We rent sorting equipment to parcel hubs for their peak seasons, with up to 300 machines on one floor.
We need a low mobile robot that takes one parcel from a worker, drives it to a chute and unloads it there.

1. 900 robots a year. Target cost EUR 2,500 each, with tooling spread over three years.
2. Parcels up to 10 kg and 400 mm long, laid on by hand. The robot unloads to its left or right, and the parcel is off within 1 s.
3. Our chute collars are 100 mm high and stand up to 75 mm from the robot's side. The loading surface may be at most 220 mm above the floor.
4. Position codes lie on the floor in a 640 mm grid. The robot reads them and turns on the spot inside its own square.
5. At least 2.5 m/s with a full load. It stops within 2 m from its top speed, by a button on the robot or by contact at either end. Stops follow IEC 60204-1.
6. The floor is level, but its panels leave steps and dips of up to 4 mm. It is dusty, and damp after washing.
7. Four hours of work on a charge, at 48 V. Our docks have two sprung contacts, 70 mm apart and 90 mm above the floor. They stand 30 mm out of the dock, press with 30 N each and give 30 A.
8. One person must be able to lift it: 25 kg at most.
9. Customers are rough with rented machines. Our crews must change a worn drive wheel in 30 minutes with hand tools, and replace any broken outer piece by itself.
10. Hands come close during loading. No gap beside a moving part there may exceed 8 mm.
11. The maker is a sheet-metal and machining works with its own moulding press. It bends aluminium up to 3 mm nominal and can't weld it.

---

**What 30 kg asks of two tyres**

I budget 20 kg for the robot, so 30 kg moves when it is loaded. I aim at 3 m/s for some reserve. Stopping from there in 2 m needs 2.25 m/s², and I set every start and stop to 2.5 m/s². That gives 3²/(2 × 2.5) = 1.8 m and asks 30 × 2.5 = 75 N of the tyres. Turning inside a 640 mm square keeps every corner within 320 mm of the centre.

**Getting the parcel off below 220 mm**

A tilting tray is the simple way to unload. A 400 mm tray at 30 degrees drops its edge by 100 mm. Over a body 140 mm high it would have to sit at 240 mm, which is too high. A cross belt needs no such room and controls the parcel's speed, so I take a belt with its top at 200 mm.

A short parcel begins to fall as its middle passes the roller's crest, 166 mm from the centre. Speeding up at 2.5 m/s², it does √(2 × 2.5 × 0.166) = 0.91 m/s there. The collar is at most 190 + 75 = 265 mm out. The parcel falls for 0.11 s, or about 58 mm, and is still some 40 mm above the collar.

The belt runs on two 40 mm rollers over a stainless bed. A motor inside a roller would have only the tube's 36 mm bore for some 67 W, with poor cooling. I hang an 80 W motor under the deck instead, with a 16 to 35 tooth belt: 0.66 × 35/16 = 1.4 N m, or about 67 N at the belt. Sliding 10 kg at a friction of 0.3 takes 29 N, and accelerating it at 2.5 m/s² takes 25 N. A 400 mm parcel then leaves in about 0.6 s.

The belt's pull of 600 N stays between two milled 8 mm end plates. It bends a roller tube with a 2 mm wall by roughly 0.15 mm. Two guides inside the belt run beside the rollers' ends and keep it straight. The idler moves 6 mm out for tension and 13 mm in for a belt change.

**Keeping the drive wheels down**

Two drive wheels at half the robot's length turn it on the spot, with a caster ahead and one behind. On a rigid frame a dip would leave the drive wheels hanging between the casters. Separately sprung drives would touch, but their grip would stay what the springs give, however heavy the parcel.

So both drives and the front caster sit on one rocker, and the body rests on the rocker's two pivots and the rear caster. The pivots are 64 mm ahead of the axle. The tyres then take about 43% of a parcel in the middle. I estimate 50 N on each tyre empty, and 10 kg adds 98 × 0.43/2 = 21 N. The 75 N needs a friction of 75/142 = 0.53, and a little more in braking, which shifts load to the front caster. That suits polyurethane on a clean, dry floor, but a dusty or damp one must be tried. If it grips less, 2.5 m/s must do: at 1.7 m/s² it stops in 1.8 m on a friction of 51/142 = 0.36. That takes 2.5/1.7 = 1.5 s, so the timer then blocks the drives after 1.7 s, not 1.4 s, and drops the contactor after 1.9 s.

The rocker swings 2.65 degrees each way onto rubber buffers, which lets the drive wheels follow about 5 mm of dip. Four springs, 84 mm from the pivot, give 4 × 4.4 × 84² = 124 N m per radian, or 2.2 N m a degree. They keep the drives from hanging on the buffers when someone carries the robot.

Each wheel is 130 mm, which just fits under its arch and the top plate at 140 mm. A hub motor would save a gearbox, but a worn tyre would then take its motor and cable along. I buy a 150 W servo motor and a 7:1 wheel-hub gearbox: 3,100/7 = 443 rpm gives 3.0 m/s, and 0.46 × 7 gives 3.2 N m before losses. I count on 3 N m, so two wheels push 2 × 3/0.065 = 92 N against the 75 N and a few newtons of rolling drag. The gearbox carries the wheel on its own two bearings, so no wheel load reaches the motor. The encoders' ends are 42 mm apart, and the 38 mm wide code camera looks down between them.

**A frame without a weld**

A 3 mm laser-cut tray, six turned posts and a 2.7 mm top plate make the frame. The member over the rear caster is bent to a hat and riveted. The rocker's beam is flat 8 mm plate, since nothing that thick can be bent here. Its arms and pivot brackets are milled from 6061, because their bores must line up.

The cost target decides the skin. If a shell mould costs EUR 30,000, 2,700 robots carry EUR 11 each. Formed sheet would need trimmed windows and glued bosses on every piece, so I mould. One mould serves both skirts, one both deck covers and one both caster cups, and each lens fits two opposite corners. Shells, covers and arches are PC-ABS, and the skirts are TPU because they take the scrapes. Walls lean for release, and only the shells need slides.

Motors, gearboxes, casters, bearings, belts, battery, camera, sensors and safety edges are bought.

**Power, stops and leads**

A 48 V, 10 Ah battery sits behind the axle and allows 480/4 = 120 W on average. The bare charging pads are isolated from it unless a dock feeds them. The stop button and both bumpers lie in one loop. The drivers brake under power, then a timer without software cuts the drive supply, which is a category 1 stop.

Leads pass the battery in a lane on each side, with a slack loop at each moving motor. Plugs are keyed. On each board only like leads have like plugs. The battery has an XT90 and the pads have an XT60: with two XT60 plugs, a swap would make the bare pads live.

**Building and opening it**

The rocker is lowered onto the tray, and the wheels go on from the sides. Arches, battery, boards, lenses and posts follow from above. The shells are screwed to the top plate, and this hood is lowered as one piece onto the posts. Its leads are plugged through a hatch. The belt deck is built on the bench and held by four screws. A wheel change means deck, hatch, hood, arch and wheel: 20 screws and some plugs, while gearbox and motor stay in place. I accept that for wheels that are boxed in against spray.

**Check against the brief**

1. Cost: not costed; parts, work and tooling must be priced against the EUR 2,500 before release. Shared moulds, bent sheet and bought drives serve it.
2. Parcel: 10 kg and 400 mm, off in about 0.6 s by calculation, against 1 s. Met.
3. Belt top at 200 mm, against 220 mm: met. Collars are cleared by about 40 mm on paper, but small parcels tip as they leave, so this is to be tested.
4. Turning circle about 580 mm, set by the deck covers' corners: met. Safety edges on them make it about 606 mm, to be checked against the 640 mm once they are drawn. At 3 m/s the camera moves 30 mm between frames and sees about 100 mm of floor; reading dusty codes is to be tested, and so is the radio with 300 robots on one floor.
5. Speed 3.0 m/s, against 2.5 m/s: met. The stop takes 1.8 m, plus 3 × 0.02 = 0.06 m for the delay, on a clean, dry floor; dusty and damp floors and the IEC 60204-1 stop circuit are to be tested. The bumper leads the deck covers by 9 mm, but in a hit well off square a deck corner strikes first. The inertial sensor or the wheels' lag then starts the stop, but neither lies in the loop, so the stop by contact is missed there. Those corners need safety edges in the loop too; about 13 mm deep with their rails, they widen the turning circle to 580 + 2 × 13 = 606 mm. Their shape on the bowed covers and the way of their leads have still to be worked out. At full speed no bumper this thin stops the robot within its stroke; that is left to the distance sensors, which look only forward. The controller holds reverse to 0.1 m/s: with 20 ms of delay that stop takes 0.1 × 0.02 + 0.1²/(2 × 2.5) = 0.004 m, or 4 of the 6 mm that the bumper has left after it switches. Forward, people must be fenced off from the lanes, since a safety-rated scanner would take much of the EUR 2,500. The buyer has still to agree to that.
6. Dips: about 5 mm of travel against 4 mm, met. Grip in a dip is to be tested, since the springs then take some load off the tyres: about 39 of 142 N at 4 mm, so that 75 N needs a friction of 0.73. If the tyres slip there, the springs must be softer. Arches and cups keep the wheels' spray off the boards. The camera's well stays open to the floor, so the boards get a protective coat; dust and damp are to be tested.
7. Four hours: to be tested against the 120 W. The pads are 70 mm apart, 90 mm high and 14 mm behind the bumper's face, so 30 mm contacts reach them: met. The drives' 92 N exceeds the contacts' 60 N, but an empty robot's tyres need a friction of at least 60/100 = 0.6 to hold it there: to be tested. That is more than driving on the level needs, so on a poorer floor the dock must latch or chock the robot, which the buyer has to be asked. Heating at 30 A is to be tested.
8. Mass about 20 kg by estimate, against 25 kg: met, to be weighed.
9. Wheel change: to be timed. Shells, covers, arches, lenses, the sensor window and the nip guards can each be replaced alone, though shells, arches, lenses and window only with the hood off, and the guards only with the deck off: met. Glue would tie the window to its shell and the guards to the top plate. So two aluminium strips clamp the window with four screws, and two sunk screws hold each guard, which is acetal because rubber would give under their heads. Each bumper is glued to its skirt, so neither can be replaced without the other: missed there. Each bumper and each deck corner's safety edge needs a screwed rail; how a rail follows the skirt's corners, and what its screws hold in behind the soft wall, has still to be worked out.
10. Gaps under the belt are about 4.5 mm, and 7 mm with the idler set 5 mm in for a short belt; at the belt's edges they are 3 mm. The limit is 8 mm: met.
11. No welds, and no bend in sheet over 3 mm nominal: met.

One more weak spot: with 10 kg right over a roller, the far tyre keeps only 71 − 98 × 166/305 = 18 N. That happens during unloading, when the robot stands still. A parcel laid there by hand must be moved to the middle before the robot drives off. The belt can do that, but the model has no sensor yet that sees where the parcel lies; one must be added.

The model doesn't have the rails, the deck corners' safety edges and the parcel sensor yet.

design.py (build123d, millimetres) builds the pieces and their assembly, and ends with product, the parts list, where each made piece names the folder of its shop programs. Its other words: bodies: what moves as one, the first standing still; joins: how the copies of a body hold; joints: a tree, each at 0 in the pose drawn; flexible: thin and springy; stops: copies that meet at the end of a range; couples: gears, screws, belts and cables; rolls: how it runs on the floor; springs: their two ends; cables: drawn only; order: each copy with the way it comes from, and how far; show: about six seconds of the product at work; along: threaded on before the wire is fixed; carries: the load of its use; yearly: how many are made in a year; spec: the ratings, loads, sizes and flows of such a product; drives: what moves each axis; tools: tool points with their payload. Part 1 of 4:

FILE: design.py
"""Low cross-belt parcel sorting robot: two drive wheels and the front caster on a rocker, a rear caster, and a belt deck that unloads to either side.

x points forward, y to the left, z up; the origin is on the floor between the drive wheels.
"""
from math import acos, atan2, cos, degrees, hypot, radians, sin, sqrt, tan

from build123d import *


# ---------------------------------------------------------------- stock and screws
SHEET, TOP_SHEET, LIGHT_SHEET, THIN_SHEET = 3.04, 2.66, 1.9, 1.21  # stock gauges
BEND_R, TOP_BEND_R, LIGHT_BEND_R, THIN_BEND_R = 4, 3, 2, 1.5
BOARD_T = 1.6
LEAD_IN = 0.5
GRIP, SHAFT_GRIP = 0.02, 0.01  # what a seat is tight on an outer ring or a dowel (N7), and a shaft in an inner ring (k5)
SLIP = 0.02  # the play of a bearing's standing ring (G7, g6): only the ring that turns is tight
PITCH = {2.5: 0.45, 3: 0.5, 4: 0.7, 5: 0.8, 6: 1}
CLEAR = {2.5: 2.9, 3: 3.4, 4: 4.5, 5: 5.5, 6: 6.6}
CAP_HEAD = {3: (5.5, 3, 2.5), 4: (7, 4, 3), 5: (8.5, 5, 4)}  # ISO 4762: diameter, height, key
BUTTON_HEAD = {2.5: (4.7, 1.3, 1.5), 3: (5.7, 1.65, 2), 4: (7.6, 2.2, 2.5), 5: (9.5, 2.75, 3), 6: (10.5, 3.3, 4)}  # ISO 7380
CLINCH = {3: (4.2, 6.3, 1.5), 4: (5.4, 7.9, 2), 5: (6.4, 8.7, 2)}  # self-clinching nuts: shank, body, height
STANDOFF_D = {3: 4.2, 4: 7.1}  # self-clinching

# ---------------------------------------------------------------- body
HALF_LENGTH, HALF_WIDTH, CORNER_R, BOW_R = 232, 186, 95, 900
SHELL_Z, END_Z, LEAN, SHELL_WALL = 25, 35, 3, 3  # the shell begins higher at the ends, over the bumpers
GAP, HOOD_GAP, DRAFT = 0.3, 0.8, 1  # from a seam's middle; where the hood comes down over lenses and skirt
SHUT_OFF, COVE_R = 4, 1.5  # the lean of an edge where the mould's halves shut on each other; the round in a moulding's inside corners
LENS_Z, LENS_TOP, LENS_X, LENS_Y = 45, 61, 90, 92
WINDOW_W, WINDOW_H, WINDOW_R, WINDOW_Z, WINDOW_LAP, PANE_T = 70, 62, 8, 84, (12, 5), 2
WINDOW_SEAT, WINDOW_SCREW, WINDOW_STRIP, WINDOW_GRIP = 1.4, (41.5, 24), (11, 62), 2  # the flat's depth inside the wall; the wall left under the screws' heads
WINDOW_HOLE, WINDOW_SINK = (2.3, 1.7), (3.9, 3.4)  # radii outside and inside, tapered for the window's slide
PAD_X, PAD_Y, PAD_Z, PAD_W, PAD_H, PAD_GAP, PAD_R = -230, 35, 90, 32, 36, 1, 3  # the faces stand just proud of the shell
BUTTON_ANGLE, BUTTON_Z, BUTTON_HOLE, BUTTON_SEAT, BUTTON_L = 28, 82, 22.5, 29, 28  # 22 mm panel hole, IEC 60947
RIM_W, RIM_END, RIM_BOSS_D, RIM_SCREW_INSET, RIM_SCREW_X, RIM_SCREW_ANGLE = 22, 186, 10, 16, 50, 60
RIM_SCREW_HOLE = 4.8  # ISO 273 coarse, for the scatter of the shells' shrinkage
RIB_X, RIB_T, RIB_DEPTH, RIB_Z = 75, 1.8, 8, 95
LAP_L, LAP_PLAY, RIM_START = 5, 0.2, 25  # the front shell laps behind the rear one; the rim begins beyond the wheel arch
TONGUE_X, TONGUE, TONGUE_H, TONGUE_TAPER = 28, (40, 2), 3.5, 6  # under each shell's foot, into the sill
BELT_RELIEF_Y, BELT_RELIEF, BELT_RELIEF_WALL = -112, (36, 8), 1.3  # inside the front shell's upper edge, under the toothed belt
INSERT_D, INSERT_L, INSERT_HOLE = 5, 8, (2.44, 2.52)  # the hole's radii at its floor and its mouth
SKIRT_PROUD, SKIRT_WALL, SKIRT_FLOOR, SKIRT_LEDGE, SKIRT_EDGE_R = 2, 4, 2.5, 32, 1.5
BUMPER_Z, BUMPER_H, BUMPER_DEPTH, BUMPER_R, BUMPER_ANGLE = 19, 15, 10, 4, 65  # it switches after 3, and leads the deck covers by 9
BUMPER_LEAD_Y, BUMPER_LEAD_Z, BUMPER_NOTCH_W = -84, 29, 4
SKIRT_SCREWS, SLEEVE_D, SLEEVE_FLANGE = [(108, 163), (209, 80)], 6, (11, 0.5)
LENS_WALL, LENS_FOOT_T, LENS_FOOT_W = 3.6, 2.5, 28
LAMP_ANGLE, LAMP_SCREW_R, LAMP_SCREW_SPREAD, LAMP_RADII, LAMP_SPREAD = 46, 74, 24, (66, 88), 38

# ---------------------------------------------------------------- chassis
TRAY_Z, TRAY_INSET = 20, 2.5
WHEEL_WELL_L, WHEEL_WELL_Y = 114, 132.5  # open to the side, so that a wheel comes off its gearbox in place
ARCH_R, ARCH_Y, ARCH_WALL, ARCH_GAP, ARCH_EDGE_R, ARCH_SLOT_R = 74, 127, 3, 0.5, 4, 33  # its outer wall backs the shells
ARCH_SCREW, ARCH_NOTCH, ARCH_NOTCH_Y, EAR_W, EAR_T, EAR_R, NUT_ROOM = (83, 162), (28, 40), 134, 13, 2.5, 1, 10  # the notch lies over the pivot bracket
SILL_L, SILL_PLAY, SILL_GROOVE, SILL_GROOVE_DEPTH = 140, 0.2, (108, 2.8), 3.5  # its ends bear on the tray's edge
CASTER_X, CASTER_WELL_D, CASTER_H, CASTER_PLATE, CASTER_SCREW, CASTER_PLATE_T = 168, 95, 70, 60, 46, 3
CASTER_WHEEL_D, CASTER_TRAIL = 50, 16
CUP_H, CUP_WALL, CUP_EDGE_R, CUP_WINDOW, CUP_WINDOW_R, CUP_SCREW = 39, 2, 4, 66, 8, 42  # the caster's plate passes the window from below
CROSS_W, CROSS_SPAN, CROSS_FOOT_Y = 68, 104, 79
RIVET_X, RIVET_Y, RIVET_HOLE = 24, 70, 4.2
END_POST, MIDDLE_POST, POST_AF, POST_L, POST_THREAD = (182, 89), (85, 140), 13, 117, 13
SPIGOT_D, SPIGOT_L, SPIGOT_LEAD_IN, SPIGOT_HOLE = 9, 2.4, 0.6, 9.4  # on the posts, for the top plate
CAMERA_WELL = (74, 80)  # the camera sees 104 x 100 of the floor
HATCH_X, HATCH_WINDOW, HATCH_LAP, HATCH_SCREW = -76, (212, 132), (8, 14), (92, 73)  # over the fuses, the battery's plug and the sockets of the hood's leads
FLOOR_Z = TRAY_Z + SHEET
TOP_Z = FLOOR_Z + POST_L
CROSS_TOP = CASTER_H + SHEET

# ---------------------------------------------------------------- rocker and wheel drives
WHEEL_D, WHEEL_W, TRACK, TREAD, RIM_T, WEB_T = 130, 35, 305, 7, 4, 5
WHEEL_PILOT, WHEEL_PCD, WEB_HOLES, WEB_HOLE_PCD, WEB_HOLE_D = 25, 42, 8, 80, 16
AXLE_Z = WHEEL_D / 2
PIVOT_X, PIVOT_Z = 64, 50  # far enough ahead that the body stays on its rear caster in braking; the drive wheels take six tenths of its load
PIVOT_D, BUSH_D, BUSH_L, BUSH_FLANGE = 10, 12, 6, (18, 1)
ARM_Y, ARM_T, ARM_HALF_H, ARM_REAR, ARM_SLOPE_X, ARM_HEEL_X, ARM_TIP_H, ARM_R = 109, 12, 35, -38, (35, 105), 155, 24, 5
ARM_HOLES = {24: (94, -14), 20: (121, -18)}  # they lighten it
BEAM_T, BEAM_X, BEAM_W, BEAM_SCREW, BEAM_THREAD, BEAM_R = 7.94, 148, 44, 14, 14, 5
FLANGE, PILOT_D, FLANGE_PCD, FLANGE_T = 60, 50, 70, 9  # 60 mm servo flange
GEAR_RATIO, NOSE_D, OUTPUT_D, OUTPUT_T, OUTPUT_PILOT_L = 7, 56, 54, 8, 4  # the gearbox's nose lies inside the wheel
SUN_CLAMP = (34, 11, -9, 4)  # the input hub's diameter; its screw's offset, height and seat
MOTOR_L, MOTOR_FLANGE_T, ENCODER_L, ENCODER_D, SERVO_SHAFT_D, SERVO_SHAFT_L, MOTOR_LEAD_AT = 60, 6, 10, 48, 14, 30, 40
BRACKET_W, BRACKET_L, BRACKET_BASE, BRACKET_PLAY, BRACKET_HOLES, BRACKET_THREAD = 20, 30, 5, 0.2, (5.5, 11), 11
DOWEL_D, DOWEL_L, DOWEL_IN, DOWEL_HOLE = 4, 10, 7, 4.03  # tight in the milled piece, sliding in the plate
DOWEL_SLOT = (1, 4.1)  # between its centres, and wide: a pivot bracket's second dowel only keeps it from turning
PIN_HEAD, PIN_TAIL, PIN_PLAY, E_GROOVE_D, E_GROOVE_W = (14, 2), 3, 0.1, 8, 1.1  # DIN 6799, 8
BUFFER_D, BUFFER_TIP_D, BUFFER_H, BUFFER_REACH = 12, 10.1, 3, 80  # under each arm, before and behind the pivot
SPRING_Y, SPRING_D, SPRING_WIRE, SPRING_COILS, SPRING_L, SPRING_FREE = 80, 14, 1.6, 8, 27, 33  # two over the beam and two under it, 4.4 N/mm each
ROD_D, ROD_L, ROD_THREAD, ROD_HEAD, ROD_WASHER, ROD_SLOT = 8, 60, 11, (13, 5.5, 4), (8.4, 16, 1.6), (11.5, 9)  # shoulder screw ISO 7379, washer ISO 7089
ROD_BASE_D, ROD_BASE_PILOT = 16, 10
ARM_MIDDLE = ARM_Y + ARM_T / 2
WEB_Y = (TRACK + WHEEL_W) / 2 - WEB_T
OUTPUT_Z = WEB_Y - ARM_Y
SPRING_ZS = (CASTER_H - SPRING_L, CASTER_H + BEAM_T)
ROD_TOP = SPRING_ZS[1] + SPRING_L + ROD_WASHER[2]
BUFFER_EDGE = (BUFFER_REACH + BUFFER_TIP_D / 2, PIVOT_Z - FLOOR_Z - BUFFER_H)
SWING = degrees(acos((PIVOT_Z - AXLE_Z + ARM_HALF_H) / hypot(*BUFFER_EDGE)) - atan2(*BUFFER_EDGE))

# ---------------------------------------------------------------- deck
DECK_H, BELT_W, BELT_T, ROLLER_D, ROLLER_Y = 200, 380, 2, 40, 166
GUIDE_X, GUIDE_W, GUIDE_H, GUIDE_FLANK, GUIDE_PLAY = 185, 6, 4, 1, 1  # two K6 guides inside the belt run beside the rollers' ends
ROLLER_Z = DECK_H - BELT_T - ROLLER_D / 2
PLATE_X, PLATE_T, TIP_Y, TIP_R, PLATE_FOOT_Y = 193, 8, 169, 21, 146  # plates and covers end 1 under the belt, so a long parcel lies on the belt alone
COVER_X, COVER_BOW_R, COVER_CROWN_Z, COVER_CROWN_R, COVER_WALL, COVER_EDGE_R = 235, 1400, 186, 110, 2.5, 8
COVER_SCREW, COVER_WELL_D, COVER_NOTCH_Y, COVER_NOTCH_L, COVER_RELIEF_R = (70, 182), 7, 138, 17, 19.5
COVER_PILOT, COVER_SEAT, COVER_SEAT_SLOT = (5.8, 2), (6, 2.5), 1  # two pilots locate it in the end plate, one in a slot
TOP_LIP_X, TOP_LIP_H = 125, 14
GUARD_T, GUARD_HOLE, GUARD_CORNERS = 9, 9, [(126, 136, 2), (192, 136, 2), (192, 147, 2), (168, 174, 76), (126, 174, 2)]  # x, y, radius
GUARD_SCREW_AT, GUARD_SINK = ((136, 142), (165, 142)), (6.5, 2)  # clear of the shells' rims; sunk in both faces, since two guards lie turned over
DECK_Z = TOP_Z + TOP_SHEET
DECK_SCREW_Y, DECK_SCREW_GRIP, DECK_SINK_D, DECK_DOWEL_Y, DECK_DOWEL_HOLE = 134, 25, 6, 55, 4.2
ROLLER_BEARING, BALL_D = (12, 28, 8, 17.1), 4.8  # 6001-2RS C3: bore, outside, width, inner ring
SEAT_DEPTH, SEAT_LIP_D, WAVE_WASHER = 7, 24, (21, 27, 1)  # the washer as fitted
TUBE_WALL, TUBE_SEAT_D, PLUG_L, PRESS = 2, 37, 22, 0.08
STUB_COLLAR_D, STUB_FLAT, STUB_HOLLOW = 16, (13, 0.5), (25, 15)
IDLER_SHAFT_D, IDLER_NECK_D, IDLER_SLOT_W, IDLER_PLAY, IDLER_LIP, IDLER_LAND = 16, 10, 10.1, 0.25, 2, 10
TENSION_TRAVEL, SLACK_TRAVEL = 6, 13  # outward; and inward, where the belt's guides pass over the rollers
TENSION_SEAT, TENSION_NOTCH_W, TENSION_NOTCH_R = 16, 14, 3
BED_HALF_W, BED_POST, BED_EAR_Y, BED_DROP, BED_SCREW_YS, BED_SCREW_Z = 132, 14, 126, 22, (-110, 0, 110), 184
TOOTH_PITCH, MOTOR_TEETH, ROLLER_TEETH, PITCH_LINE, TOOTHED_W, TOOTHED_BACK = 3, 16, 35, 0.38, 12, 1.2  # GT3 3MGT
PULLEY_X, PULLEY_W, PULLEY_HUB = 202, 14, (14, 6)
BELT_MOTOR_Y, BELT_MOTOR_Z, BELT_MOTOR_D, BELT_MOTOR_L, BELT_MOTOR_PCD, BELT_MOTOR_PILOT, MOTOR_SHAFT_D = -20, 122, 57, 75, 45, 25, 8
HANGER_SCREW_Y, HANGER_SCREW_Z, HANGER_BAR, HANGER_SLOT, HANGER_SINK = 28, 148, (74, 14), 6, (8.5, 3)
TOP_NOTCH = (108, -70, 30, -128)  # the motor's notch from x, between two y; the toothed belt's to y
PLUG_X = GUIDE_X - GUIDE_W / 2 - GUIDE_PLAY
DRIVE_BEARING_X = PLATE_X + SEAT_DEPTH - WAVE_WASHER[2] - ROLLER_BEARING[2]
IDLER_BEARING_X = PLUG_X - IDLER_LIP - ROLLER_BEARING[2]
BED_X = PLATE_X - BED_POST + THIN_SHEET

# ---------------------------------------------------------------- electrics
BATTERY_X, BATTERY = -79, (76, 196, 106)
BATTERY_LEAD_Z, BATTERY_LEADS = 126, ((-1, -63.6), (-1, -56.4), (1, 70))  # face and y of plus, minus and data
FOAM, FOAM_R, FOAM_T, FOAM_SET = (74, 192), 5, 3, 2  # its thickness as cut, and under the strap
STRAP_SHEET, STRAP_PLAY, STRAP_FOOT, STRAP_SCREW, STRAP_LIP = 1.52, 0.3, 111.5, (22, 107.2), (104, 14)
CAMERA, CAMERA_LENS, CAMERA_SCREW = (44, 38, 26), (36, 7), 28
MAST_X, MAST_W, MAST_Z, MAST_TOP, MAST_FOOT_X, MAST_SCREW = 40, 44, 103, (-36, 28, 108), 66, (57, 12)
SENSOR, SENSOR_PITCH, SENSOR_X, SENSOR_Z, SENSOR_SCREW = (12, 18, 26), 23, 205, 96, 18
SENSOR_BRACKET_W, SENSOR_FOOT_X, SENSOR_FOOT_SCREW, SENSOR_NOTCH, SENSOR_PLUG = 138, 184, (192, 59), (98, 45), (12, 7)
BLOCK_X, BLOCK, BLOCK_WALL, TOWER_Y, TOWER_D = -211, (16, 150), 2.5, 66, 12.5
PAD_TAB, PAD_SCREW_AT, TERMINAL_AT = 38, 10, 31  # from the back of the pad's face
LUG_ANGLE, LUG_L, LUG_R, LUG_T, SPRING_WASHER, GLAND = 60, 15, 3, 1, (5.3, 11, 1.2), 3
BRAKE_RESISTOR_AT, STOP_RESISTOR_AT, RESISTOR_SCREW, RESISTOR_PINS = (-155, 122), (-107, 138), (18.3, 19.8), 51  # the 25 W case, over its lugs
BOARD_POST = 12
DRIVER_X, DRIVER_PITCH, DRIVER, DRIVER_HOLES = 81, 66, (68, 62), (58, 54)
MAIN_X, MAIN, MAIN_HOLES, MAIN_POST = -3, (66, 110), (52, 94), 8
POWER_X, POWER, POWER_HOLE_XS, POWER_HOLE_Y = -157, (72, 144), (-28, 7), 38  # the holes from the caster's axis, outward
# Sockets, from the middle of their board: x, y, angle of the pin row.
DRIVER_SOCKETS = {"supply": (17, 26.5, 0), "phases": (28, 0, 90), "encoder": (-30, 0, 90), "bus": (-12, -27, 0)}
MAIN_SOCKETS = {"left drive": (28, 34, 90), "left sensor": (28, 20, 90), "middle sensor": (28, 9, 90), "right sensor": (28, -2, 90), "belt drive": (28, -17, 90),
                "right drive": (28, -34, 90), "link": (0, 50, 0), "battery": (-25, 34, 90), "camera": (-12, -50, 0), "radio": (-18, 8, 90)}
POWER_SOCKETS = {"battery": (23, -60, -90), "pads": (-22, 0, 90), "right drive": (29, 19.5, 0), "belt drive": (29, 27, 0), "left drive": (29, 34.5, 0),
                 "brake resistor": (19, 52, 0), "stop resistor": (14, 8, 0),
                 "link": (6, 67, 0), "front left lamp": (-12, 67, 0), "rear left lamp": (-31, 65, 90), "rear bumper": (-31, 52, 90), "power button": (-20, 50, 90),
                 "front right lamp": (-4, -67, 0), "front bumper": (-14, -67, 0), "rear right lamp": (-31, -65, 90), "stop": (-20, -50, 90)}
LAMP_SOCKET, FUSE_AT = (71, 0, 90), (12, -56)
SMALL_PLUG, MOTOR_PLUG, SUPPLY_PLUG, HEAVY_PLUG, HEAVY_PINS = 3, 8, 10, 15, 7.2  # where a lead leaves a PH or XH, VH, XT30 and XT60 plug; the XT60's pitch
BATTERY_PLUG, BATTERY_PINS = 20, 10.9  # the same for the battery's XT90, which can't be swapped with the pads' XT60
LANE_Y, LANE_Z, LANE_PITCH, OVER_BOARD, UNDER_MOTOR = 106.3, 112, 5.5, 126, 89.5  # the harness passes the battery in a lane on each side
SADDLE_BASE, SADDLE_WINDOW, SADDLE_W, SADDLE_WALL, SADDLE_Z = 25, (9, 28), 10, 1.2, 122
P_CLIP_AT, P_CLIP_BORE, P_CLIP_WALL, P_CLIP_REACH, P_CLIP_W, P_CLIP_TAB = (124, 134), 7, 1.2, 14, 12, 1.6
BATTERY_Z = FLOOR_Z + FOAM_SET
PAD_BACK = PAD_X + LIGHT_SHEET
BLOCK_Z = PAD_Z - PAD_H / 2
BLOCK_TOP = PAD_Z + PAD_H / 2 - LIGHT_SHEET

SIDES = (1, -1)
BASE = (Align.CENTER, Align.CENTER, Align.MIN)
HANG = (Align.CENTER, Align.CENTER, Align.MAX)
CORNER_Y = HALF_WIDTH - CORNER_R
CORNER_X = HALF_LENGTH - BOW_R + sqrt((BOW_R - CORNER_R) ** 2 - CORNER_Y ** 2)


# ================================================================ sketches and places that pieces share
def inset_at(z):
    """How far the leaning wall has come in at this height."""
    return (z - SHELL_Z) * tan(radians(LEAN))


def on_corner(radius, angle):
    return CORNER_X + radius * cos(radians(angle)), CORNER_Y + radius * sin(radians(angle))


def fourfold(*points):
    return [(e * x, s * y) for x, y in points for e in SIDES for s in SIDES]


def plan(inset, z=0, half_width=None, corner=None):
    """The body's outline: straight sides, bowed ends, round corners."""
    bow, r, y = BOW_R - inset, corner or CORNER_R - inset, half_width or HALF_WIDTH - inset
    hub = Vector(HALF_LENGTH - BOW_R, 0)
    centre = hub + Vector(sqrt((bow - r) ** 2 - (y - r) ** 2), y - r)
    meet = hub + (centre - hub).normalized() * bow
    with BuildSketch(Plane.XY.offset(z)) as outline:
        with BuildLine():
            for k in SIDES:
                Line((-centre.X, k * y), (centre.X, k * y))
                ThreePointArc((k * meet.X, meet.Y), (k * (hub.X + bow), 0), (k * meet.X, -meet.Y))
                for s in SIDES:
                    RadiusArc((k * centre.X, s * y), (k * meet.X, s * meet.Y), k * s * r)
        make_face()
    return outline.sketch


def drafted(outline, height, angle):
    """An outline drawn up, or down, with walls that lean in by this angle."""
    with BuildPart() as body:
        extrude(outline, amount=abs(height), dir=(0, 0, height))
        walls = [face for face in body.faces() if abs(face.normal_at().Z) < 0.5]
        draft(walls, Plane((0, 0, outline.vertices()[0].Z), z_dir=(0, 0, height)), angle)
    return body.part


def leaning(inset, low, high):
    """The body between two heights, this far inside its skin."""
    return drafted(plan(inset + inset_at(low), low), high - low, LEAN)


def flaring(inset, low, high, at=SHELL_Z):
    """A body that widens upward by the draft, and has this inset at the height named."""
    return drafted(plan(inset - (high - at) * tan(radians(DRAFT)), high), low - high, DRAFT)


def coved(hollow, end):
    """A moulding's hollow with the edge of its floor (0) or its roof (-1) rounded."""
    with BuildPart() as body:
        add(hollow)
        fillet(body.edges().group_by(Axis.Z)[end], COVE_R)
    return body.part


def corner_notch(low, high, inside=0.0):
    """The room of one corner's light, with sloping ends."""
    reach, slope = 200, (LENS_TOP - low) * tan(radians(LEAN))
    with BuildPart() as notch:
        with BuildSketch(Plane.XY.offset(low)):
            with Locations((LENS_X + inside - slope, LENS_Y + inside - slope)):
                Rectangle(reach, reach, align=Align.MIN)
        extrude(amount=high - low, taper=LEAN)
    return notch.part


def end_band(top):
    """The room of the skirt's band across an end, which carries the bumper."""
    with BuildPart() as band:
        with Locations((CORNER_X, 0, top)):
            Box(HALF_LENGTH, 2 * LENS_Y + 10, top - TRAY_Z, align=(Align.MIN, Align.CENTER, Align.MAX))
    return band.part


def end_seat(z):
    """The flat inside an end wall that the sensor window lies on; its z points inward."""
    x = HALF_LENGTH - SHELL_WALL - WINDOW_SEAT - inset_at(z)
    return Plane((x, 0, z), x_dir=(0, 1, 0), z_dir=(-cos(radians(LEAN)), 0, -sin(radians(LEAN))))


def button_seat(side):
    """The flat on a rear corner that a button bears on; its z points outward."""
    x, y = on_corner(CORNER_R - inset_at(BUTTON_Z) - 1.2, BUTTON_ANGLE)
    a, lean = radians(BUTTON_ANGLE), radians(LEAN)
    return Plane((-x, side * y, BUTTON_Z), x_dir=(-side * sin(a), -cos(a), 0), z_dir=(-cos(a) * cos(lean), side * sin(a) * cos(lean), sin(lean)))


def chamfered(points):
    """Corners (r, z), or (r, z, chamfer), as a plain list of points."""
    out = []
    for before, (r, z, *size), after in zip(points[-1:] + points, points, points[1:] + points[:1]):
        for other in (before, after) if size else ():
            length = hypot(other[0] - r, other[1] - z)
            out.append((r + (other[0] - r) * size[0] / length, z + (other[1] - z) * size[0] / length))
        if not size:
            out.append((r, z))
    return out


def half_section(points):
    """The half section of a turned piece about z."""
    with BuildSketch(Plane.XZ) as section:
        with BuildLine():
            Polyline(chamfered(points), close=True)
        make_face()
    return section.sketch


def bent(plane, points, thickness, radius):
    """The section of a sheet whose middle line runs through these points, bent square at each."""
    points = [Vector(point) for point in points]
    lefts = [Vector(0, 0, thickness / 2).cross((b - a).normalized()) for a, b in zip(points, points[1:])]
    shifts = [lefts[0], *(a + b for a, b in zip(lefts, lefts[1:])), lefts[-1]]
    with BuildSketch(plane) as section:
        Polygon([tuple(point + s * shift)[:2] for s in (-1, 1) for point, shift in list(zip(points, shifts))[::-s]], align=None)
        for point, shift, before, after in zip(points[1:], shifts[1:], lefts, lefts[1:]):
            inward = 1 if before.cross(after).Z > 0 else -1
            for s, r in ((inward, radius), (-inward, radius + thickness)):
                fillet(section.vertices().sort_by_distance(point + s * shift)[0], r)
    return section.sketch


def tapped(d, depth):
    """The solid of a blind tapped hole down from z = 0, with its tap drill's point."""
    core, drilled = (d - PITCH[d]) / 2, depth + 3 * PITCH[d]
    with BuildPart() as hole:
        revolve(half_section([(0, 0), (d / 2, 0), (d / 2, -depth), (core, -depth), (core, -drilled), (0, -drilled - core / tan(radians(59)))]), Axis.Z)
    return hole.part


def two_wheel_outline(centre, r0, r1):
    """The outline round a circle at the origin and a second one."""
    span, toward = hypot(*centre), atan2(centre[1], centre[0])
    spread = acos((r0 - r1) / span)
    rim = lambda at, r, a: (at[0] + r * cos(a), at[1] + r * sin(a))
    with BuildSketch() as outline:
        with BuildLine():
            first = ThreePointArc(*(rim((0, 0), r, toward + a) for r, a in ((r0, spread), (-r0, 0), (r0, -spread))))
            second = ThreePointArc(*(rim(centre, r1, toward + a) for a in (-spread, 0, spread)))
            Line(first @ 1, second @ 0)
            Line(second @ 1, first @ 0)
        make_face()
    return outline.sketch


RIM_SCREWS = [(RIM_SCREW_X, HALF_WIDTH - inset_at(TOP_Z) - RIM_SCREW_INSET), on_corner(CORNER_R - inset_at(TOP_Z) - RIM_SCREW_INSET, RIM_SCREW_ANGLE)]
LAMP_SCREWS = [on_corner(LAMP_SCREW_R, LAMP_ANGLE + k * LAMP_SCREW_SPREAD) for k in SIDES]
RIVETS = [(x - CASTER_X, y) for x, y in fourfold((RIVET_X, RIVET_Y))]
POSTS = fourfold(END_POST) + [(MIDDLE_POST[0], s * MIDDLE_POST[1]) for s in SIDES]
BRACKET_SCREWS = [(PIVOT_X + k * BRACKET_HOLES[0], s * ARM_MIDDLE + k * BRACKET_HOLES[1]) for s in SIDES for k in SIDES]
BRACKET_DOWELS = [(PIVOT_X + k * BRACKET_HOLES[0], s * ARM_MIDDLE - k * BRACKET_HOLES[1]) for s in SIDES for k in SIDES]
LOCATING_DOWELS, CLOCKING_DOWELS = BRACKET_DOWELS[::2], BRACKET_DOWELS[1::2]
BEAM_SCREWS = [(BEAM_X + k * BEAM_SCREW, s * ARM_MIDDLE) for s in SIDES for k in SIDES]
BEAM_DOWELS = [(BEAM_X, s * ARM_MIDDLE) for s in SIDES]
STRAP_SCREWS = [(BATTERY_X + x, y) for x, y in fourfold(STRAP_SCREW)]
MAST_SCREWS = [(MAST_SCREW[0], s * MAST_SCREW[1]) for s in SIDES]
CLIP_SCREWS = [(P_CLIP_AT[0], s * P_CLIP_AT[1]) for s in SIDES]
RESISTOR_SCREWS = [(x + k * RESISTOR_SCREW[0] / 2, y + k * RESISTOR_SCREW[1] / 2) for x, y in (BRAKE_RESISTOR_AT, STOP_RESISTOR_AT) for k in SIDES]
DRIVER_YS = (DRIVER_PITCH, -DRIVER_PITCH, 0)  # left wheel, right wheel, belt
DRIVER_SCREWS = [(DRIVER_X + x, at + y) for at in DRIVER_YS for x, y in fourfold((DRIVER_HOLES[0] / 2, DRIVER_HOLES[1] / 2))]
MAIN_SCREWS = [(MAIN_X + x, y) for x, y in fourfold((MAIN_HOLES[0] / 2, MAIN_HOLES[1] / 2))]
POWER_SCREWS = [(-CASTER_X - x, s * POWER_HOLE_Y) for x in POWER_HOLE_XS for s in SIDES]
CASTER_SCREWS = [(e * CASTER_X + x, y) for e in SIDES for x, y in fourfold((CASTER_SCREW / 2, CASTER_SCREW / 2))]
CUP_SCREWS = [(e * CASTER_X + k * CUP_SCREW, k * CUP_SCREW) for e in SIDES for k in SIDES]
ARCH_SCREWS = fourfold(ARCH_SCREW)
RODS = [(BEAM_X, s * SPRING_Y) for s in SIDES]
FITTING_SCREWS = [(SENSOR_FOOT_SCREW[0], s * SENSOR_FOOT_SCREW[1]) for s in SIDES]
BLOCK_SCREWS = [(BLOCK_X, s * TOWER_Y) for s in SIDES]
PAD_SCREWS = [(PAD_BACK + PAD_SCREW_AT, s * PAD_Y) for s in SIDES]
HATCH_SCREWS = [(HATCH_X + x, y) for x, y in fourfold(HATCH_SCREW)]
GUARD_SCREWS = fourfold(*GUARD_SCREW_AT)
WINDOW_SCREWS = fourfold(WINDOW_SCREW)  # on the window's seat
CAMERA_SCREWS = fourfold((CAMERA_SCREW / 2, CAMERA_SCREW / 2))
SENSOR_YS = (SENSOR_PITCH, 0, -SENSOR_PITCH)
SENSOR_SCREWS = [(y, SENSOR_Z + k * SENSOR_SCREW / 2) for y in SENSOR_YS for k in SIDES]
DECK_SCREWS = fourfold((PLATE_X + PLATE_T / 2, DECK_SCREW_Y))
DECK_DOWELS = [(e * (PLATE_X + PLATE_T / 2), DECK_DOWEL_Y) for e in SIDES]
FLANGE_SCREWS = fourfold((FLANGE_PCD / sqrt(8), FLANGE_PCD / sqrt(8)))
WHEEL_SCREWS = fourfold((WHEEL_PCD / sqrt(8), WHEEL_PCD / sqrt(8)))
BELT_MOTOR_SCREWS = fourfold((BELT_MOTOR_PCD / sqrt(8), BELT_MOTOR_PCD / sqrt(8)))


# ================================================================ skin
def shell_half():
    """What both shells share: leaning wall, top rim with its bosses, ribs, tongues, and the notches for the lights and the bumper."""
    with BuildPart() as shell:
        add(leaning(0, SHELL_Z, TOP_Z))
        add(coved(leaning(SHELL_WALL, SHELL_Z, TOP_Z - SHELL_WALL), -1), mode=Mode.SUBTRACT)
        extrude(plan(inset_at(TOP_Z) + RIM_W, TOP_Z), amount=-SHELL_WALL, mode=Mode.SUBTRACT)
        for x, keep in ((RIM_END, Keep.TOP), (RIM_START, Keep.BOTTOM)):
            add(leaning(SHELL_WALL, SHELL_Z, TOP_Z).split(Plane.YZ.offset(x), keep), mode=Mode.SUBTRACT)
        split(bisect_by=Plane.YZ.offset(GAP))
        notch = corner_notch(SHELL_Z - 1, LENS_TOP)
        add([notch, notch.mirror(Plane.XZ)], mode=Mode.SUBTRACT)
        add(end_band(END_Z), mode=Mode.SUBTRACT)
        bosses = [(x, s * y) for x, y in RIM_SCREWS for s in SIDES]
        with Locations(Plane.XY.offset(TOP_Z - SHELL_WALL)), Locations(*bosses):
            Cone(RIM_BOSS_D / 2 - INSERT_L * tan(radians(DRAFT)), RIM_BOSS_D / 2, INSERT_L, align=HANG)
        with Locations(Plane.XY.offset(TOP_Z)), Locations(*bosses):
            Cone(*INSERT_HOLE, INSERT_L + 1, align=HANG, mode=Mode.SUBTRACT)
        top = TOP_Z - SHELL_WALL
        inner = lambda z, depth=0: HALF_WIDTH - SHELL_WALL - inset_at(z) - depth
        for s in SIDES:  # ribs
            ends = [(top, RIB_DEPTH, RIB_T), (RIB_Z, 1, 1)]
            loft([Plane((RIB_X, s * (inner(z) + (1 - depth) / 2), z)) * Face.make_rect(t, depth + 1) for z, depth, t in ends])
        with BuildSketch(Plane.XY.offset(SHELL_Z)):  # the tongues stand in the sills' grooves
            with Locations(*[(TONGUE_X, s * (inner(SHELL_Z) + TONGUE[1] / 2)) for s in SIDES]):
                Rectangle(*TONGUE)
        extrude(amount=-TONGUE_H, taper=TONGUE_TAPER)
    return shell.part


def seam_lap(play, start=GAP):
    """The inner half of both side walls, from x = start to behind the seam: the lap, or with its play the rebate."""
    with BuildPart() as lap:
        add(leaning((SHELL_WALL + LAP_PLAY) / 2 - play, SHELL_Z, TOP_Z))
        add(leaning(SHELL_WALL, SHELL_Z, TOP_Z), mode=Mode.SUBTRACT)
        with Locations((start, 0, 0)):
            Box(start - GAP + LAP_L + 2 * play, 2 * HALF_WIDTH, TOP_Z, align=(Align.MAX, Align.CENTER, Align.MIN), mode=Mode.INTERSECT)
    return lap.part


def belt_relief():
    """Room for the toothed belt's slack strand."""
    length, depth = BELT_RELIEF
    with BuildPart() as relief:
        with BuildSketch(Plane.XY.offset(TOP_Z)):
            with Locations((PLATE_X, BELT_RELIEF_Y)):
                Rectangle(HALF_LENGTH - PLATE_X, length, align=(Align.MIN, Align.CENTER))
        extrude(amount=-depth, taper=LEAN)
        add(flaring(inset_at(TOP_Z) + BELT_RELIEF_WALL, TOP_Z - depth, TOP_Z, TOP_Z), mode=Mode.INTERSECT)
    return relief.part


def end_opening(y, z, size, radius, outward=1):
    """A window through the end wall, with draft for its slide."""
    with BuildPart() as opening:
        with BuildSketch(Plane.YZ.offset(HALF_LENGTH)) as mouth:
            with Locations((y, z)):
                RectangleRounded(size[0] + 1, size[1] + 1, radius)
        extrude(amount=-15, taper=LEAN)
        extrude(mouth.sketch, amount=outward)
    return opening.part


def make_front_shell():
    with BuildPart() as shell:
        add(shell_half())
        add(seam_lap(0))
        add(belt_relief(), mode=Mode.SUBTRACT)
        add(leaning(SHELL_WALL / 2, END_Z, TOP_Z).split(end_seat(WINDOW_Z), Keep.BOTTOM))  # flat seat for the window
        add(end_opening(0, WINDOW_Z, (WINDOW_W, WINDOW_H), WINDOW_R), mode=Mode.SUBTRACT)
        with Locations(end_seat(WINDOW_Z).offset(1)), Locations(*WINDOW_SCREWS):
            Cone(*WINDOW_HOLE, 6, align=HANG, mode=Mode.SUBTRACT)
            with Locations((0, 0, -1 - WINDOW_GRIP)):
                Cone(*WINDOW_SINK, 5, align=HANG, mode=Mode.SUBTRACT)
    return shell.part


def pad_window(side, outward=1):
    return end_opening(side * PAD_Y, PAD_Z, (PAD_W + 2 * PAD_GAP, PAD_H + 2 * PAD_GAP), PAD_R, outward).mirror(Plane.YZ)


def make_rear_shell():
    with BuildPart() as shell:
        add(shell_half().mirror(Plane.YZ))
        add(seam_lap(LAP_PLAY), mode=Mode.SUBTRACT)
        for s in SIDES:
            add(pad_window(s), mode=Mode.SUBTRACT)
            add(leaning(SHELL_WALL / 2, LENS_TOP, TOP_Z).split(button_seat(s).offset(-SHELL_WALL), Keep.TOP))  # flat for the button's nut
            with Locations(button_seat(s)):
                Cone(BUTTON_SEAT / 2, BUTTON_SEAT / 2 + 2, 2, align=BASE, mode=Mode.SUBTRACT)
                Hole(BUTTON_HOLE / 2, SHELL_WALL + 1)
    return shell.part


def over_skirt():
    """What the skirt leaves free: the shell comes down between the corners, and the bumper's lead comes in through a notch."""
    with BuildPart() as room:
        with Locations((0, 0, SHELL_Z - HOOD_GAP)):
            Box(3 * HALF_LENGTH, 3 * HALF_WIDTH, LENS_TOP, align=BASE)
        notch = corner_notch(SHELL_Z - 1, LENS_TOP, HOOD_GAP)
        add([notch, notch.mirror(Plane.XZ)], mode=Mode.SUBTRACT)
        add(end_band(END_Z - HOOD_GAP), mode=Mode.SUBTRACT)
        with BuildSketch(Plane.YZ.offset(HALF_LENGTH - 10)):
            with Locations((BUMPER_LEAD_Y, BUMPER_LEAD_Z - BUMPER_NOTCH_W / 2)):
                Trapezoid(BUMPER_NOTCH_W, END_Z - BUMPER_LEAD_Z + BUMPER_NOTCH_W, 90 + LEAN, align=(Align.CENTER, Align.MIN))
        extrude(amount=HALF_LENGTH / 2)
    return room.part


def skirt_end():
    """The plane of the skirt's two ends; the skirt lies on the side of its z."""
    return Plane((SILL_L / 2 + 2 * GAP, 0, TRAY_Z), z_dir=(cos(radians(SHUT_OFF)), 0, sin(radians(SHUT_OFF))))


def make_skirt():
    """It ends at the sills of the wheel arches. The tray's edge backs its wall behind the bumper."""
    low = TRAY_Z - SKIRT_FLOOR
    with BuildPart() as skirt:
        add(flaring(-SKIRT_PROUD, low, LENS_Z))
        fillet(skirt.edges().group_by(Axis.Z)[0], SKIRT_EDGE_R)
        add(flaring(SKIRT_WALL - SKIRT_PROUD, TRAY_Z, LENS_Z), mode=Mode.SUBTRACT)
        extrude(plan(SKIRT_LEDGE, TRAY_Z), amount=-SKIRT_FLOOR, mode=Mode.SUBTRACT)
        split(bisect_by=skirt_end())
        add(over_skirt(), mode=Mode.SUBTRACT)
        with Locations((CASTER_X, 0, TRAY_Z)):
            Hole(CASTER_WELL_D / 2 + 1, SKIRT_FLOOR)
        with Locations(Plane.XY.offset(TRAY_Z)), Locations(*ARCH_SCREWS[:2], CUP_SCREWS[0]):  # round the tray's nuts
            Hole(NUT_ROOM / 2, SKIRT_FLOOR)
        with Locations(*[Pos(x, s * y, low) * Rot(180, 0, 0) for x, y in SKIRT_SCREWS for s in SIDES]):  # they grip the sleeves
            CounterBoreHole(SLEEVE_D / 2 - 0.2, SLEEVE_FLANGE[0] / 2 + 0.2, SLEEVE_FLANGE[1], SKIRT_FLOOR)
    return skirt.part


def make_lens_left():
    """The light band of the front left and rear right corners."""
    top, foot = LENS_TOP - HOOD_GAP, LENS_Z + LENS_FOOT_T
    with BuildPart() as lens:
        add(leaning(0, LENS_Z, top))
        add(coved(flaring(inset_at(foot) + LENS_WALL, foot, top, foot), 0), mode=Mode.SUBTRACT)
        extrude(plan(LENS_FOOT_W, foot), amount=-LENS_FOOT_T, mode=Mode.SUBTRACT)
        add(corner_notch(LENS_Z - 1, LENS_TOP, HOOD_GAP), mode=Mode.INTERSECT)
        with Locations(Plane.XY.offset(foot)), Locations(*LAMP_SCREWS):
            Hole(CLEAR[4] / 2, LENS_FOOT_T)
        with BuildSketch(Plane.XY.offset(foot)):  # room for the pins of the LED board's socket
            with Locations(Location(on_corner(CORNER_R - LENS_FOOT_W, LAMP_ANGLE), LAMP_ANGLE)):
                RectangleRounded(14, 8, 2)
        extrude(amount=-LENS_FOOT_T, mode=Mode.SUBTRACT)
    return lens.part


def make_lens_right():
    with BuildPart() as lens:
        add(make_lens_left())
        mirror(about=Plane.XZ, mode=Mode.REPLACE)
    return lens.part


def make_sensor_window():
    with BuildPart() as window:
        with BuildSketch():
            RectangleRounded(WINDOW_W + 2 * WINDOW_LAP[0], WINDOW_H + 2 * WINDOW_LAP[1], WINDOW_R)
            add(holes(WINDOW_SCREWS, CLEAR[3]), mode=Mode.SUBTRACT)
        extrude(amount=PANE_T)
    return window.part


def make_window_strip():
    """One clamps each side of the sensor window to the shell. z = 0 lies on the pane."""
    with BuildPart() as strip:
        with BuildSketch():
            RectangleRounded(*WINDOW_STRIP, 2)
            add(holes([(0, s * WINDOW_SCREW[1]) for s in SIDES], CLINCH[3][0]), mode=Mode.SUBTRACT)
        extrude(amount=LIGHT_SHEET)
    return strip.part


def deck_outline(inset=0.0):
    """The deck from an end: x is the robot's y, and y the height over the roller axes."""
    r, foot = TIP_R - inset, (PLATE_FOOT_Y - TIP_Y, DECK_Z - ROLLER_Z)
    a = atan2(foot[1], foot[0]) + acos(TIP_R / hypot(*foot))  # where the sloping edge meets the tip
    low = foot[1] + inset
    toe = TIP_Y + (r - low * sin(a)) / cos(a)
    with BuildSketch() as outline:
        with BuildLine():
            tip = ThreePointArc((TIP_Y + r * cos(a), r * sin(a)), (TIP_Y + r, 0), (TIP_Y, r))
            Polyline(tip @ 1, (0, r), (0, low), (toe, low), tip @ 0)
        make_face()
        mirror(about=Plane.YZ)
        fillet(outline.vertices().group_by(Axis.Y)[0], TIP_R - 4 - inset)
    return outline.sketch


def cover_body(inset):
    """The deck cover's bulge, bowed in plan and crowned in height, this far inside its skin."""
    depth, crown, r = COVER_X - PLATE_X - PLATE_T, COVER_CROWN_Z - ROLLER_Z, COVER_CROWN_R - inset
    with BuildPart() as body:
        with BuildSketch(Plane((0, crown, depth - COVER_BOW_R), x_dir=(0, 0, -1), z_dir=(1, 0, 0))):
            with BuildLine():
                arc = CenterArc((COVER_BOW_R - COVER_CROWN_R, 0), r, -50, 100)
                Line(arc @ 1, arc @ 0)
            make_face()
            with Locations((arc @ 0).X * Vector(1, 0) - Vector(depth / 2, 0)):
                Rectangle(depth, 2 * (arc @ 1).Y)
        revolve(axis=Axis((0, 0, depth - COVER_BOW_R), (0, 1, 0)))
        add(drafted(deck_outline(inset), 2 * depth, DRAFT), mode=Mode.INTERSECT)
        fillet(body.faces().filter_by(GeomType.TORUS).edges(), COVER_EDGE_R - inset)
    return body.part


def cover_screws():
    return [(s * COVER_SCREW[0], COVER_SCREW[1] - ROLLER_Z) for s in SIDES]


def cover_notch():
    """The toothed belt's way through the cover's lower wall."""
    with BuildPart() as notch:
        with BuildSketch(Plane.XZ.offset(ROLLER_Z - DECK_Z - COVER_WALL - 1)):
            Trapezoid(2 * COVER_NOTCH_Y, COVER_NOTCH_L, 90 - LEAN, align=(Align.CENTER, Align.MIN))
        extrude(amount=2 * COVER_WALL)
    return notch.part


def cover_relief():
    """Running room for the toothed belt round the roller's pulley."""
    with BuildPart() as relief:
        with Locations(*[(s * ROLLER_Y, 0) for s in SIDES]):
            Cone(COVER_RELIEF_R, COVER_RELIEF_R - COVER_NOTCH_L * tan(radians(DRAFT)), COVER_NOTCH_L, align=BASE)
    return relief.part


def make_deck_cover():
    """z = 0 is the rim, which lies on the end plate."""
    depth, spread = COVER_X - PLATE_X, (COVER_X - PLATE_X) * tan(radians(DRAFT))
    with BuildPart() as cover:
        add(cover_body(0))
        add(cover_body(COVER_WALL), mode=Mode.SUBTRACT)
        with BuildPart():  # screw wells
            with Locations(*cover_screws()):
                Cone(COVER_WELL_D / 2 + 2, COVER_WELL_D / 2 + 2 + spread, depth, align=BASE)
            add(cover_body(COVER_WALL / 2), mode=Mode.INTERSECT)
        with Locations(*cover_screws()):
            Cylinder(COVER_PILOT[0] / 2, COVER_PILOT[1], align=HANG)
        chamfer(cover.edges().group_by(Axis.Z)[0], 0.3)
        with Locations(*cover_screws()):
            Cylinder(CLEAR[3] / 2, 2 * COVER_WALL, mode=Mode.SUBTRACT)
            with Locations((0, 0, COVER_WALL)):
                Cone(COVER_WELL_D / 2, COVER_WELL_D / 2 + spread, depth, align=BASE, mode=Mode.SUBTRACT)
        add([cover_notch(), cover_relief()], mode=Mode.SUBTRACT)
    return cover.part


# ================================================================ chassis
def holes(points, d):
    with BuildSketch() as circles:
        with Locations(*points):
            Circle(d / 2)
    return circles.sketch


def make_tray():
    """z = 0 is the underside. With the six posts and the top plate it makes the frame."""
    with BuildPart() as tray:
        with BuildSketch() as outline:
            add(plan(TRAY_INSET))
            with Locations(*[(0, s * HALF_WIDTH) for s in SIDES]):
                Rectangle(WHEEL_WELL_L, 2 * (HALF_WIDTH - WHEEL_WELL_Y), mode=Mode.SUBTRACT)
            fillet(outline.vertices().filter_by(lambda v: abs(v.X) < WHEEL_WELL_L), 4)
        extrude(amount=SHEET)
        with BuildSketch():
            with Locations((CASTER_X, 0), (-CASTER_X, 0)):
                Circle(CASTER_WELL_D / 2)
            RectangleRounded(*CAMERA_WELL, 6)
            add(holes(RIVETS, RIVET_HOLE))
            add(holes(LOCATING_DOWELS, DOWEL_HOLE))
            with Locations(*CLOCKING_DOWELS):  # each slot points at its bracket's other dowel
                SlotCenterToCenter(*DOWEL_SLOT, rotation=-degrees(atan2(BRACKET_HOLES[1], BRACKET_HOLES[0])))
            add(holes(POSTS + RODS, CLEAR[6]))
            add(holes(BRACKET_SCREWS, CLEAR[4]))
            add(holes(DRIVER_SCREWS, STANDOFF_D[3]))
            add(holes(fourfold(*LAMP_SCREWS), STANDOFF_D[4]))
            add(holes(STRAP_SCREWS + MAST_SCREWS + CLIP_SCREWS + ARCH_SCREWS + CUP_SCREWS + FITTING_SCREWS + fourfold(*SKIRT_SCREWS), CLINCH[4][0]))
            add(holes(RESISTOR_SCREWS, CLINCH[3][0]))
        extrude(amount=SHEET, mode=Mode.SUBTRACT)
    return tray.part


def ear_roots(part, z):
    """Where the tops of a moulding's ears meet its wall."""
    return [edge for edge in part.edges() if abs(edge.center().Z - z) < 1e-6 and part.is_inside(edge @ 0.5 + Vector(0, 0, 0.1), 0.01)]


def arch_tunnel(r, spread=DRAFT):
    """Along the left axle: a half circle on two legs that spread by this angle."""
    with BuildPart() as tunnel:
        with BuildSketch(Plane.XZ):
            with BuildLine():
                bow = CenterArc((0, AXLE_Z), r, spread, 180 - 2 * spread)
                toe = (bow @ 0).X + ((bow @ 0).Y - FLOOR_Z) * tan(radians(spread))
                Polyline(bow @ 1, (-toe, FLOOR_Z), (toe, FLOOR_Z), bow @ 0)
            make_face()
        extrude(amount=-HALF_WIDTH)
    return tunnel.part


def arch_body(inset):
    """The wheel arch, this far inside its skin. Its outer wall leans with the shell."""
    with BuildPart() as body:
        add(arch_tunnel(ARCH_R - inset))
        split(bisect_by=Plane((0, ARCH_Y + inset, FLOOR_Z), z_dir=(0, cos(radians(DRAFT)), -sin(radians(DRAFT)))))
        split(bisect_by=Plane((0, HALF_WIDTH - SHELL_WALL - ARCH_GAP - inset, SHELL_Z), z_dir=(0, -cos(radians(LEAN)), -sin(radians(LEAN)))))
        fillet([edge for face in body.faces() if abs(face.normal_at().Y) > 0.5 for edge in face.edges() if edge.center().Z > FLOOR_Z + 1], ARCH_EDGE_R - inset)
    return body.part


def arch_openings():
    """Where the gearbox's nose and the pivot bracket pass the inner wall."""
    with BuildPart() as openings:
        with BuildSketch(Plane.XY.offset(FLOOR_Z)):
            with Locations((PIVOT_X, ARCH_NOTCH_Y)):
                Rectangle(ARCH_NOTCH[0], BRACKET_L, align=(Align.CENTER, Align.MAX))
        extrude(amount=ARCH_NOTCH[1], taper=SHUT_OFF)
        add(arch_tunnel(ARCH_SLOT_R, SHUT_OFF).split(Plane.XZ.offset(-WHEEL_WELL_Y)))
    return openings.part


def make_wheel_arch_left():
    """It shuts the wheel off from the boards and backs the shells. Its sill bridges the tray's well in line with the skirts, and holds the shells' feet."""
    back, edge, face, top = HALF_WIDTH - SHELL_WALL - ARCH_GAP - inset_at(FLOOR_Z), HALF_WIDTH - TRAY_INSET + SILL_PLAY, HALF_WIDTH + SKIRT_PROUD, SHELL_Z - HOOD_GAP
    with BuildPart() as arch:
        add(arch_body(0))
        with BuildSketch(Plane.XY.offset(FLOOR_Z)):
            with Locations((0, ARCH_SCREW[1])):
                SlotCenterToCenter(2 * ARCH_SCREW[0], EAR_W)
            add(holes(ARCH_SCREWS[::2], CLEAR[4]), mode=Mode.SUBTRACT)
        extrude(amount=EAR_T)
        fillet(ear_roots(arch.part, FLOOR_Z + EAR_T), EAR_R)
        add([arch_body(ARCH_WALL), arch_openings()], mode=Mode.SUBTRACT)
        with BuildSketch(Plane.XY.offset(FLOOR_Z), mode=Mode.PRIVATE) as sill:
            with Locations((0, face)):
                Rectangle(SILL_L, face - edge, align=(Align.CENTER, Align.MAX))
                Rectangle(WHEEL_WELL_L - 2 * ARCH_GAP, face - back + ARCH_WALL, align=(Align.CENTER, Align.MAX))
        add(drafted(sill.sketch, TRAY_Z - SKIRT_FLOOR - FLOOR_Z, DRAFT))
        fillet(arch.edges().group_by(Axis.Z)[0].sort_by(Axis.Y)[-1], SKIRT_EDGE_R)
        with Locations((0, face, FLOOR_Z)):
            Box(SILL_L, face - back + ARCH_WALL / 2, top - FLOOR_Z, align=(Align.CENTER, Align.MAX, Align.MIN))
        with BuildSketch(Plane.XY.offset(top)):
            with Locations((0, back)):
                Rectangle(*SILL_GROOVE, align=(Align.CENTER, Align.MIN))
        extrude(amount=-SILL_GROOVE_DEPTH, taper=LEAN, mode=Mode.SUBTRACT)
    return arch.part


def make_wheel_arch_right():
    with BuildPart() as arch:
        add(make_wheel_arch_left())
        mirror(about=Plane.XZ, mode=Mode.REPLACE)
    return arch.part

def cup_body(inset):
    """The caster cup, this far inside its skin."""
    r, height = CASTER_WELL_D / 2 + CUP_WALL - inset, CUP_H - inset
    with BuildPart() as body:
        Cone(r, r - height * tan(radians(DRAFT)), height, align=BASE)
        fillet(body.edges().group_by(Axis.Z)[-1], CUP_EDGE_R - inset)
    return body.part


def make_caster_cup():
    """It stands on the tray round a caster's well, and keeps the wheels' spray off the boards. z = 0 is its foot."""
    with BuildPart() as cup:
        add(cup_body(0))
        with BuildSketch():
            SlotCenterPoint((0, 0), (CUP_SCREW, CUP_SCREW), EAR_W)
            add(holes([(k * CUP_SCREW, k * CUP_SCREW) for k in SIDES], CLEAR[4]), mode=Mode.SUBTRACT)
        extrude(amount=EAR_T)
        fillet(ear_roots(cup.part, EAR_T), EAR_R)
        add(cup_body(CUP_WALL), mode=Mode.SUBTRACT)
        with BuildSketch(Plane.XY.offset(CUP_H)):
            RectangleRounded(CUP_WINDOW, CUP_WINDOW, CUP_WINDOW_R)
        extrude(amount=-CUP_WALL, mode=Mode.SUBTRACT)
    return cup.part


def make_cross_member():
    """A hat over the rear caster: z = 0 is under its feet, and x points away from the axle."""
    leg, top = (CROSS_SPAN + SHEET) / 2, CASTER_H - FLOOR_Z + SHEET / 2
    half = [(CROSS_FOOT_Y, SHEET / 2), (leg, SHEET / 2), (leg, top)]
    with BuildPart() as member:
        extrude(bent(Plane.YZ, half + [(-y, z) for y, z in half[::-1]], SHEET, BEND_R), amount=CROSS_W / 2, both=True)
        fillet(member.edges().filter_by(Axis.Z).filter_by(lambda e: abs(e.center().Y) > CROSS_FOOT_Y - 1), 5)
        with BuildSketch():
            add(holes(fourfold((RIVET_X, RIVET_Y)), RIVET_HOLE))
            add(holes(fourfold((CASTER_SCREW / 2, CASTER_SCREW / 2)), CLINCH[5][0]))
            add(holes([(x, s * POWER_HOLE_Y) for x in POWER_HOLE_XS for s in SIDES], STANDOFF_D[3]))
        extrude(amount=CASTER_H, mode=Mode.SUBTRACT)
    return member.part


def make_deck_post():
    with BuildPart() as post:
        with BuildSketch():
            RegularPolygon(POST_AF / 2, 6, major_radius=False)
        extrude(amount=POST_L)
        with Locations((0, 0, POST_L)):
            Cylinder(SPIGOT_D / 2, SPIGOT_L, align=BASE)
        chamfer(post.edges().group_by(Axis.Z)[-1], SPIGOT_LEAD_IN)
        with Locations(Pos(0, 0, POST_L + SPIGOT_L), Rot(180, 0, 0)):
            add(tapped(6, POST_THREAD), mode=Mode.SUBTRACT)
    return post.part


def make_top_plate():
    """z = 0 is the underside. Its lips close the gap under the belt."""
    inset = inset_at(TOP_Z) + TOP_BEND_R + TOP_SHEET
    lip_y = HALF_WIDTH - inset + TOP_BEND_R + TOP_SHEET / 2
    motor_x, right, left, belt_y = TOP_NOTCH
    belt_x = PLATE_X + PLATE_T
    with BuildPart() as plate:
        with BuildSketch() as outline:
            add(plan(inset))
            Polygon((motor_x, left), (motor_x, right), (belt_x, right), (belt_x, belt_y), (COVER_X, belt_y), (COVER_X, left), align=None, mode=Mode.SUBTRACT)
            fillet(outline.vertices().filter_by(lambda v: v.X > 0 and belt_y - 1 < v.Y < left + 1), 2)
        extrude(amount=TOP_SHEET)
        section = [(-lip_y, TOP_LIP_H), (-lip_y, TOP_SHEET / 2), (lip_y, TOP_SHEET / 2), (lip_y, TOP_LIP_H)]
        lips = extrude(bent(Plane.YZ, section, TOP_SHEET, TOP_BEND_R), amount=TOP_LIP_X, both=True, mode=Mode.PRIVATE)
        add([lips.split(Plane((0, s * (HALF_WIDTH - inset), 0), z_dir=(0, s, 0))) for s in SIDES])
        with BuildSketch():
            with Locations((HATCH_X, 0)):
                RectangleRounded(*HATCH_WINDOW, 6)
            add(holes(POSTS, SPIGOT_HOLE))
            add(holes(fourfold(*RIM_SCREWS), RIM_SCREW_HOLE))
            add(holes(BLOCK_SCREWS, CLEAR[4]))
            add(holes(DECK_SCREWS + HATCH_SCREWS + GUARD_SCREWS, CLINCH[3][0]))
            add(holes(DECK_DOWELS[:1], DECK_DOWEL_HOLE))
            with Locations(DECK_DOWELS[1]):
                SlotCenterToCenter(1, DECK_DOWEL_HOLE)
        extrude(amount=TOP_SHEET, mode=Mode.SUBTRACT)
    return plate.part


def make_hatch():
    """It keeps the belt's dust off the boards."""
    with BuildPart() as hatch:
        with BuildSketch():
            RectangleRounded(*(size + 2 * lap for size, lap in zip(HATCH_WINDOW, HATCH_LAP)), 6)
            add(holes(fourfold(HATCH_SCREW), CLEAR[3]), mode=Mode.SUBTRACT)
        extrude(amount=LIGHT_SHEET)
    return hatch.part


def make_nip_guard():
    """Beyond the top plate's lips it narrows the gap under the belt to less than a finger; its hole clears a shell screw."""
    with BuildPart() as guard:
        with BuildSketch() as outline:
            Polygon([(x, y) for x, y, _ in GUARD_CORNERS], align=None)
            for x, y, r in GUARD_CORNERS:
                fillet(outline.vertices().sort_by_distance((x, y))[0], r)
            add(holes(RIM_SCREWS[1:], GUARD_HOLE), mode=Mode.SUBTRACT)
            add(holes(GUARD_SCREWS[::4], CLEAR[3]), mode=Mode.SUBTRACT)
        extrude(amount=GUARD_T)
        for z, depth in ((0, GUARD_SINK[1]), (GUARD_T, -GUARD_SINK[1])):
            extrude(Pos(0, 0, z) * holes(GUARD_SCREWS[::4], GUARD_SINK[0]), amount=depth, mode=Mode.SUBTRACT)
    return guard.part


def make_camera_bracket():
    """It rises ahead of the motors and carries the camera under it and the main board on it. z = 0 is under its foot."""
    leg, top = MAST_X + SHEET / 2, MAST_Z - FLOOR_Z
    back, front, width = MAST_TOP
    with BuildPart() as bracket:
        section = [(MAST_FOOT_X, SHEET / 2), (leg, SHEET / 2), (leg, top + SHEET / 2), (0, top + SHEET / 2)]
        extrude(bent(Plane.XZ, section, SHEET, BEND_R), amount=MAST_W / 2, both=True)
        with BuildSketch(Plane.XY.offset(top)):
            with Locations(((back + front) / 2, 0)):
                RectangleRounded(front - back, width, 4)
        extrude(amount=SHEET)
        with BuildSketch():
            add(holes(MAST_SCREWS, CLEAR[4]))
            add(holes(CAMERA_SCREWS, CLEAR[3]))
            add(holes(MAIN_SCREWS, STANDOFF_D[3]))
        extrude(amount=MAST_Z, mode=Mode.SUBTRACT)
    return bracket.part


def make_sensor_bracket():
    """It stands on the tray, astride the front caster. x = 0 is the sensors' face, z = 0 under its feet."""
    foot, top = SENSOR_FOOT_X - SENSOR_X, SENSOR_Z + SENSOR[2] / 2 + 1 - FLOOR_Z
    with BuildPart() as bracket:
        section = [(foot, LIGHT_SHEET / 2), (-LIGHT_SHEET / 2, LIGHT_SHEET / 2), (-LIGHT_SHEET / 2, top)]
        extrude(bent(Plane.XZ, section, LIGHT_SHEET, LIGHT_BEND_R), amount=SENSOR_BRACKET_W / 2, both=True)
        with BuildSketch(Plane.YZ):
            RectangleRounded(SENSOR_NOTCH[0], 2 * SENSOR_NOTCH[1], 20)
            with Locations(*[(y, SENSOR_Z - FLOOR_Z) for y in SENSOR_YS]):  # the plugs' windows
                RectangleRounded(*SENSOR_PLUG, 1)
            add(holes([(y, z - FLOOR_Z) for y, z in SENSOR_SCREWS], CLEAR[3]))
        extrude(amount=foot, mode=Mode.SUBTRACT)
        with Locations(*[(x - SENSOR_X, y, LIGHT_SHEET) for x, y in FITTING_SCREWS]):
            Hole(CLEAR[4] / 2, LIGHT_SHEET)
    return bracket.part
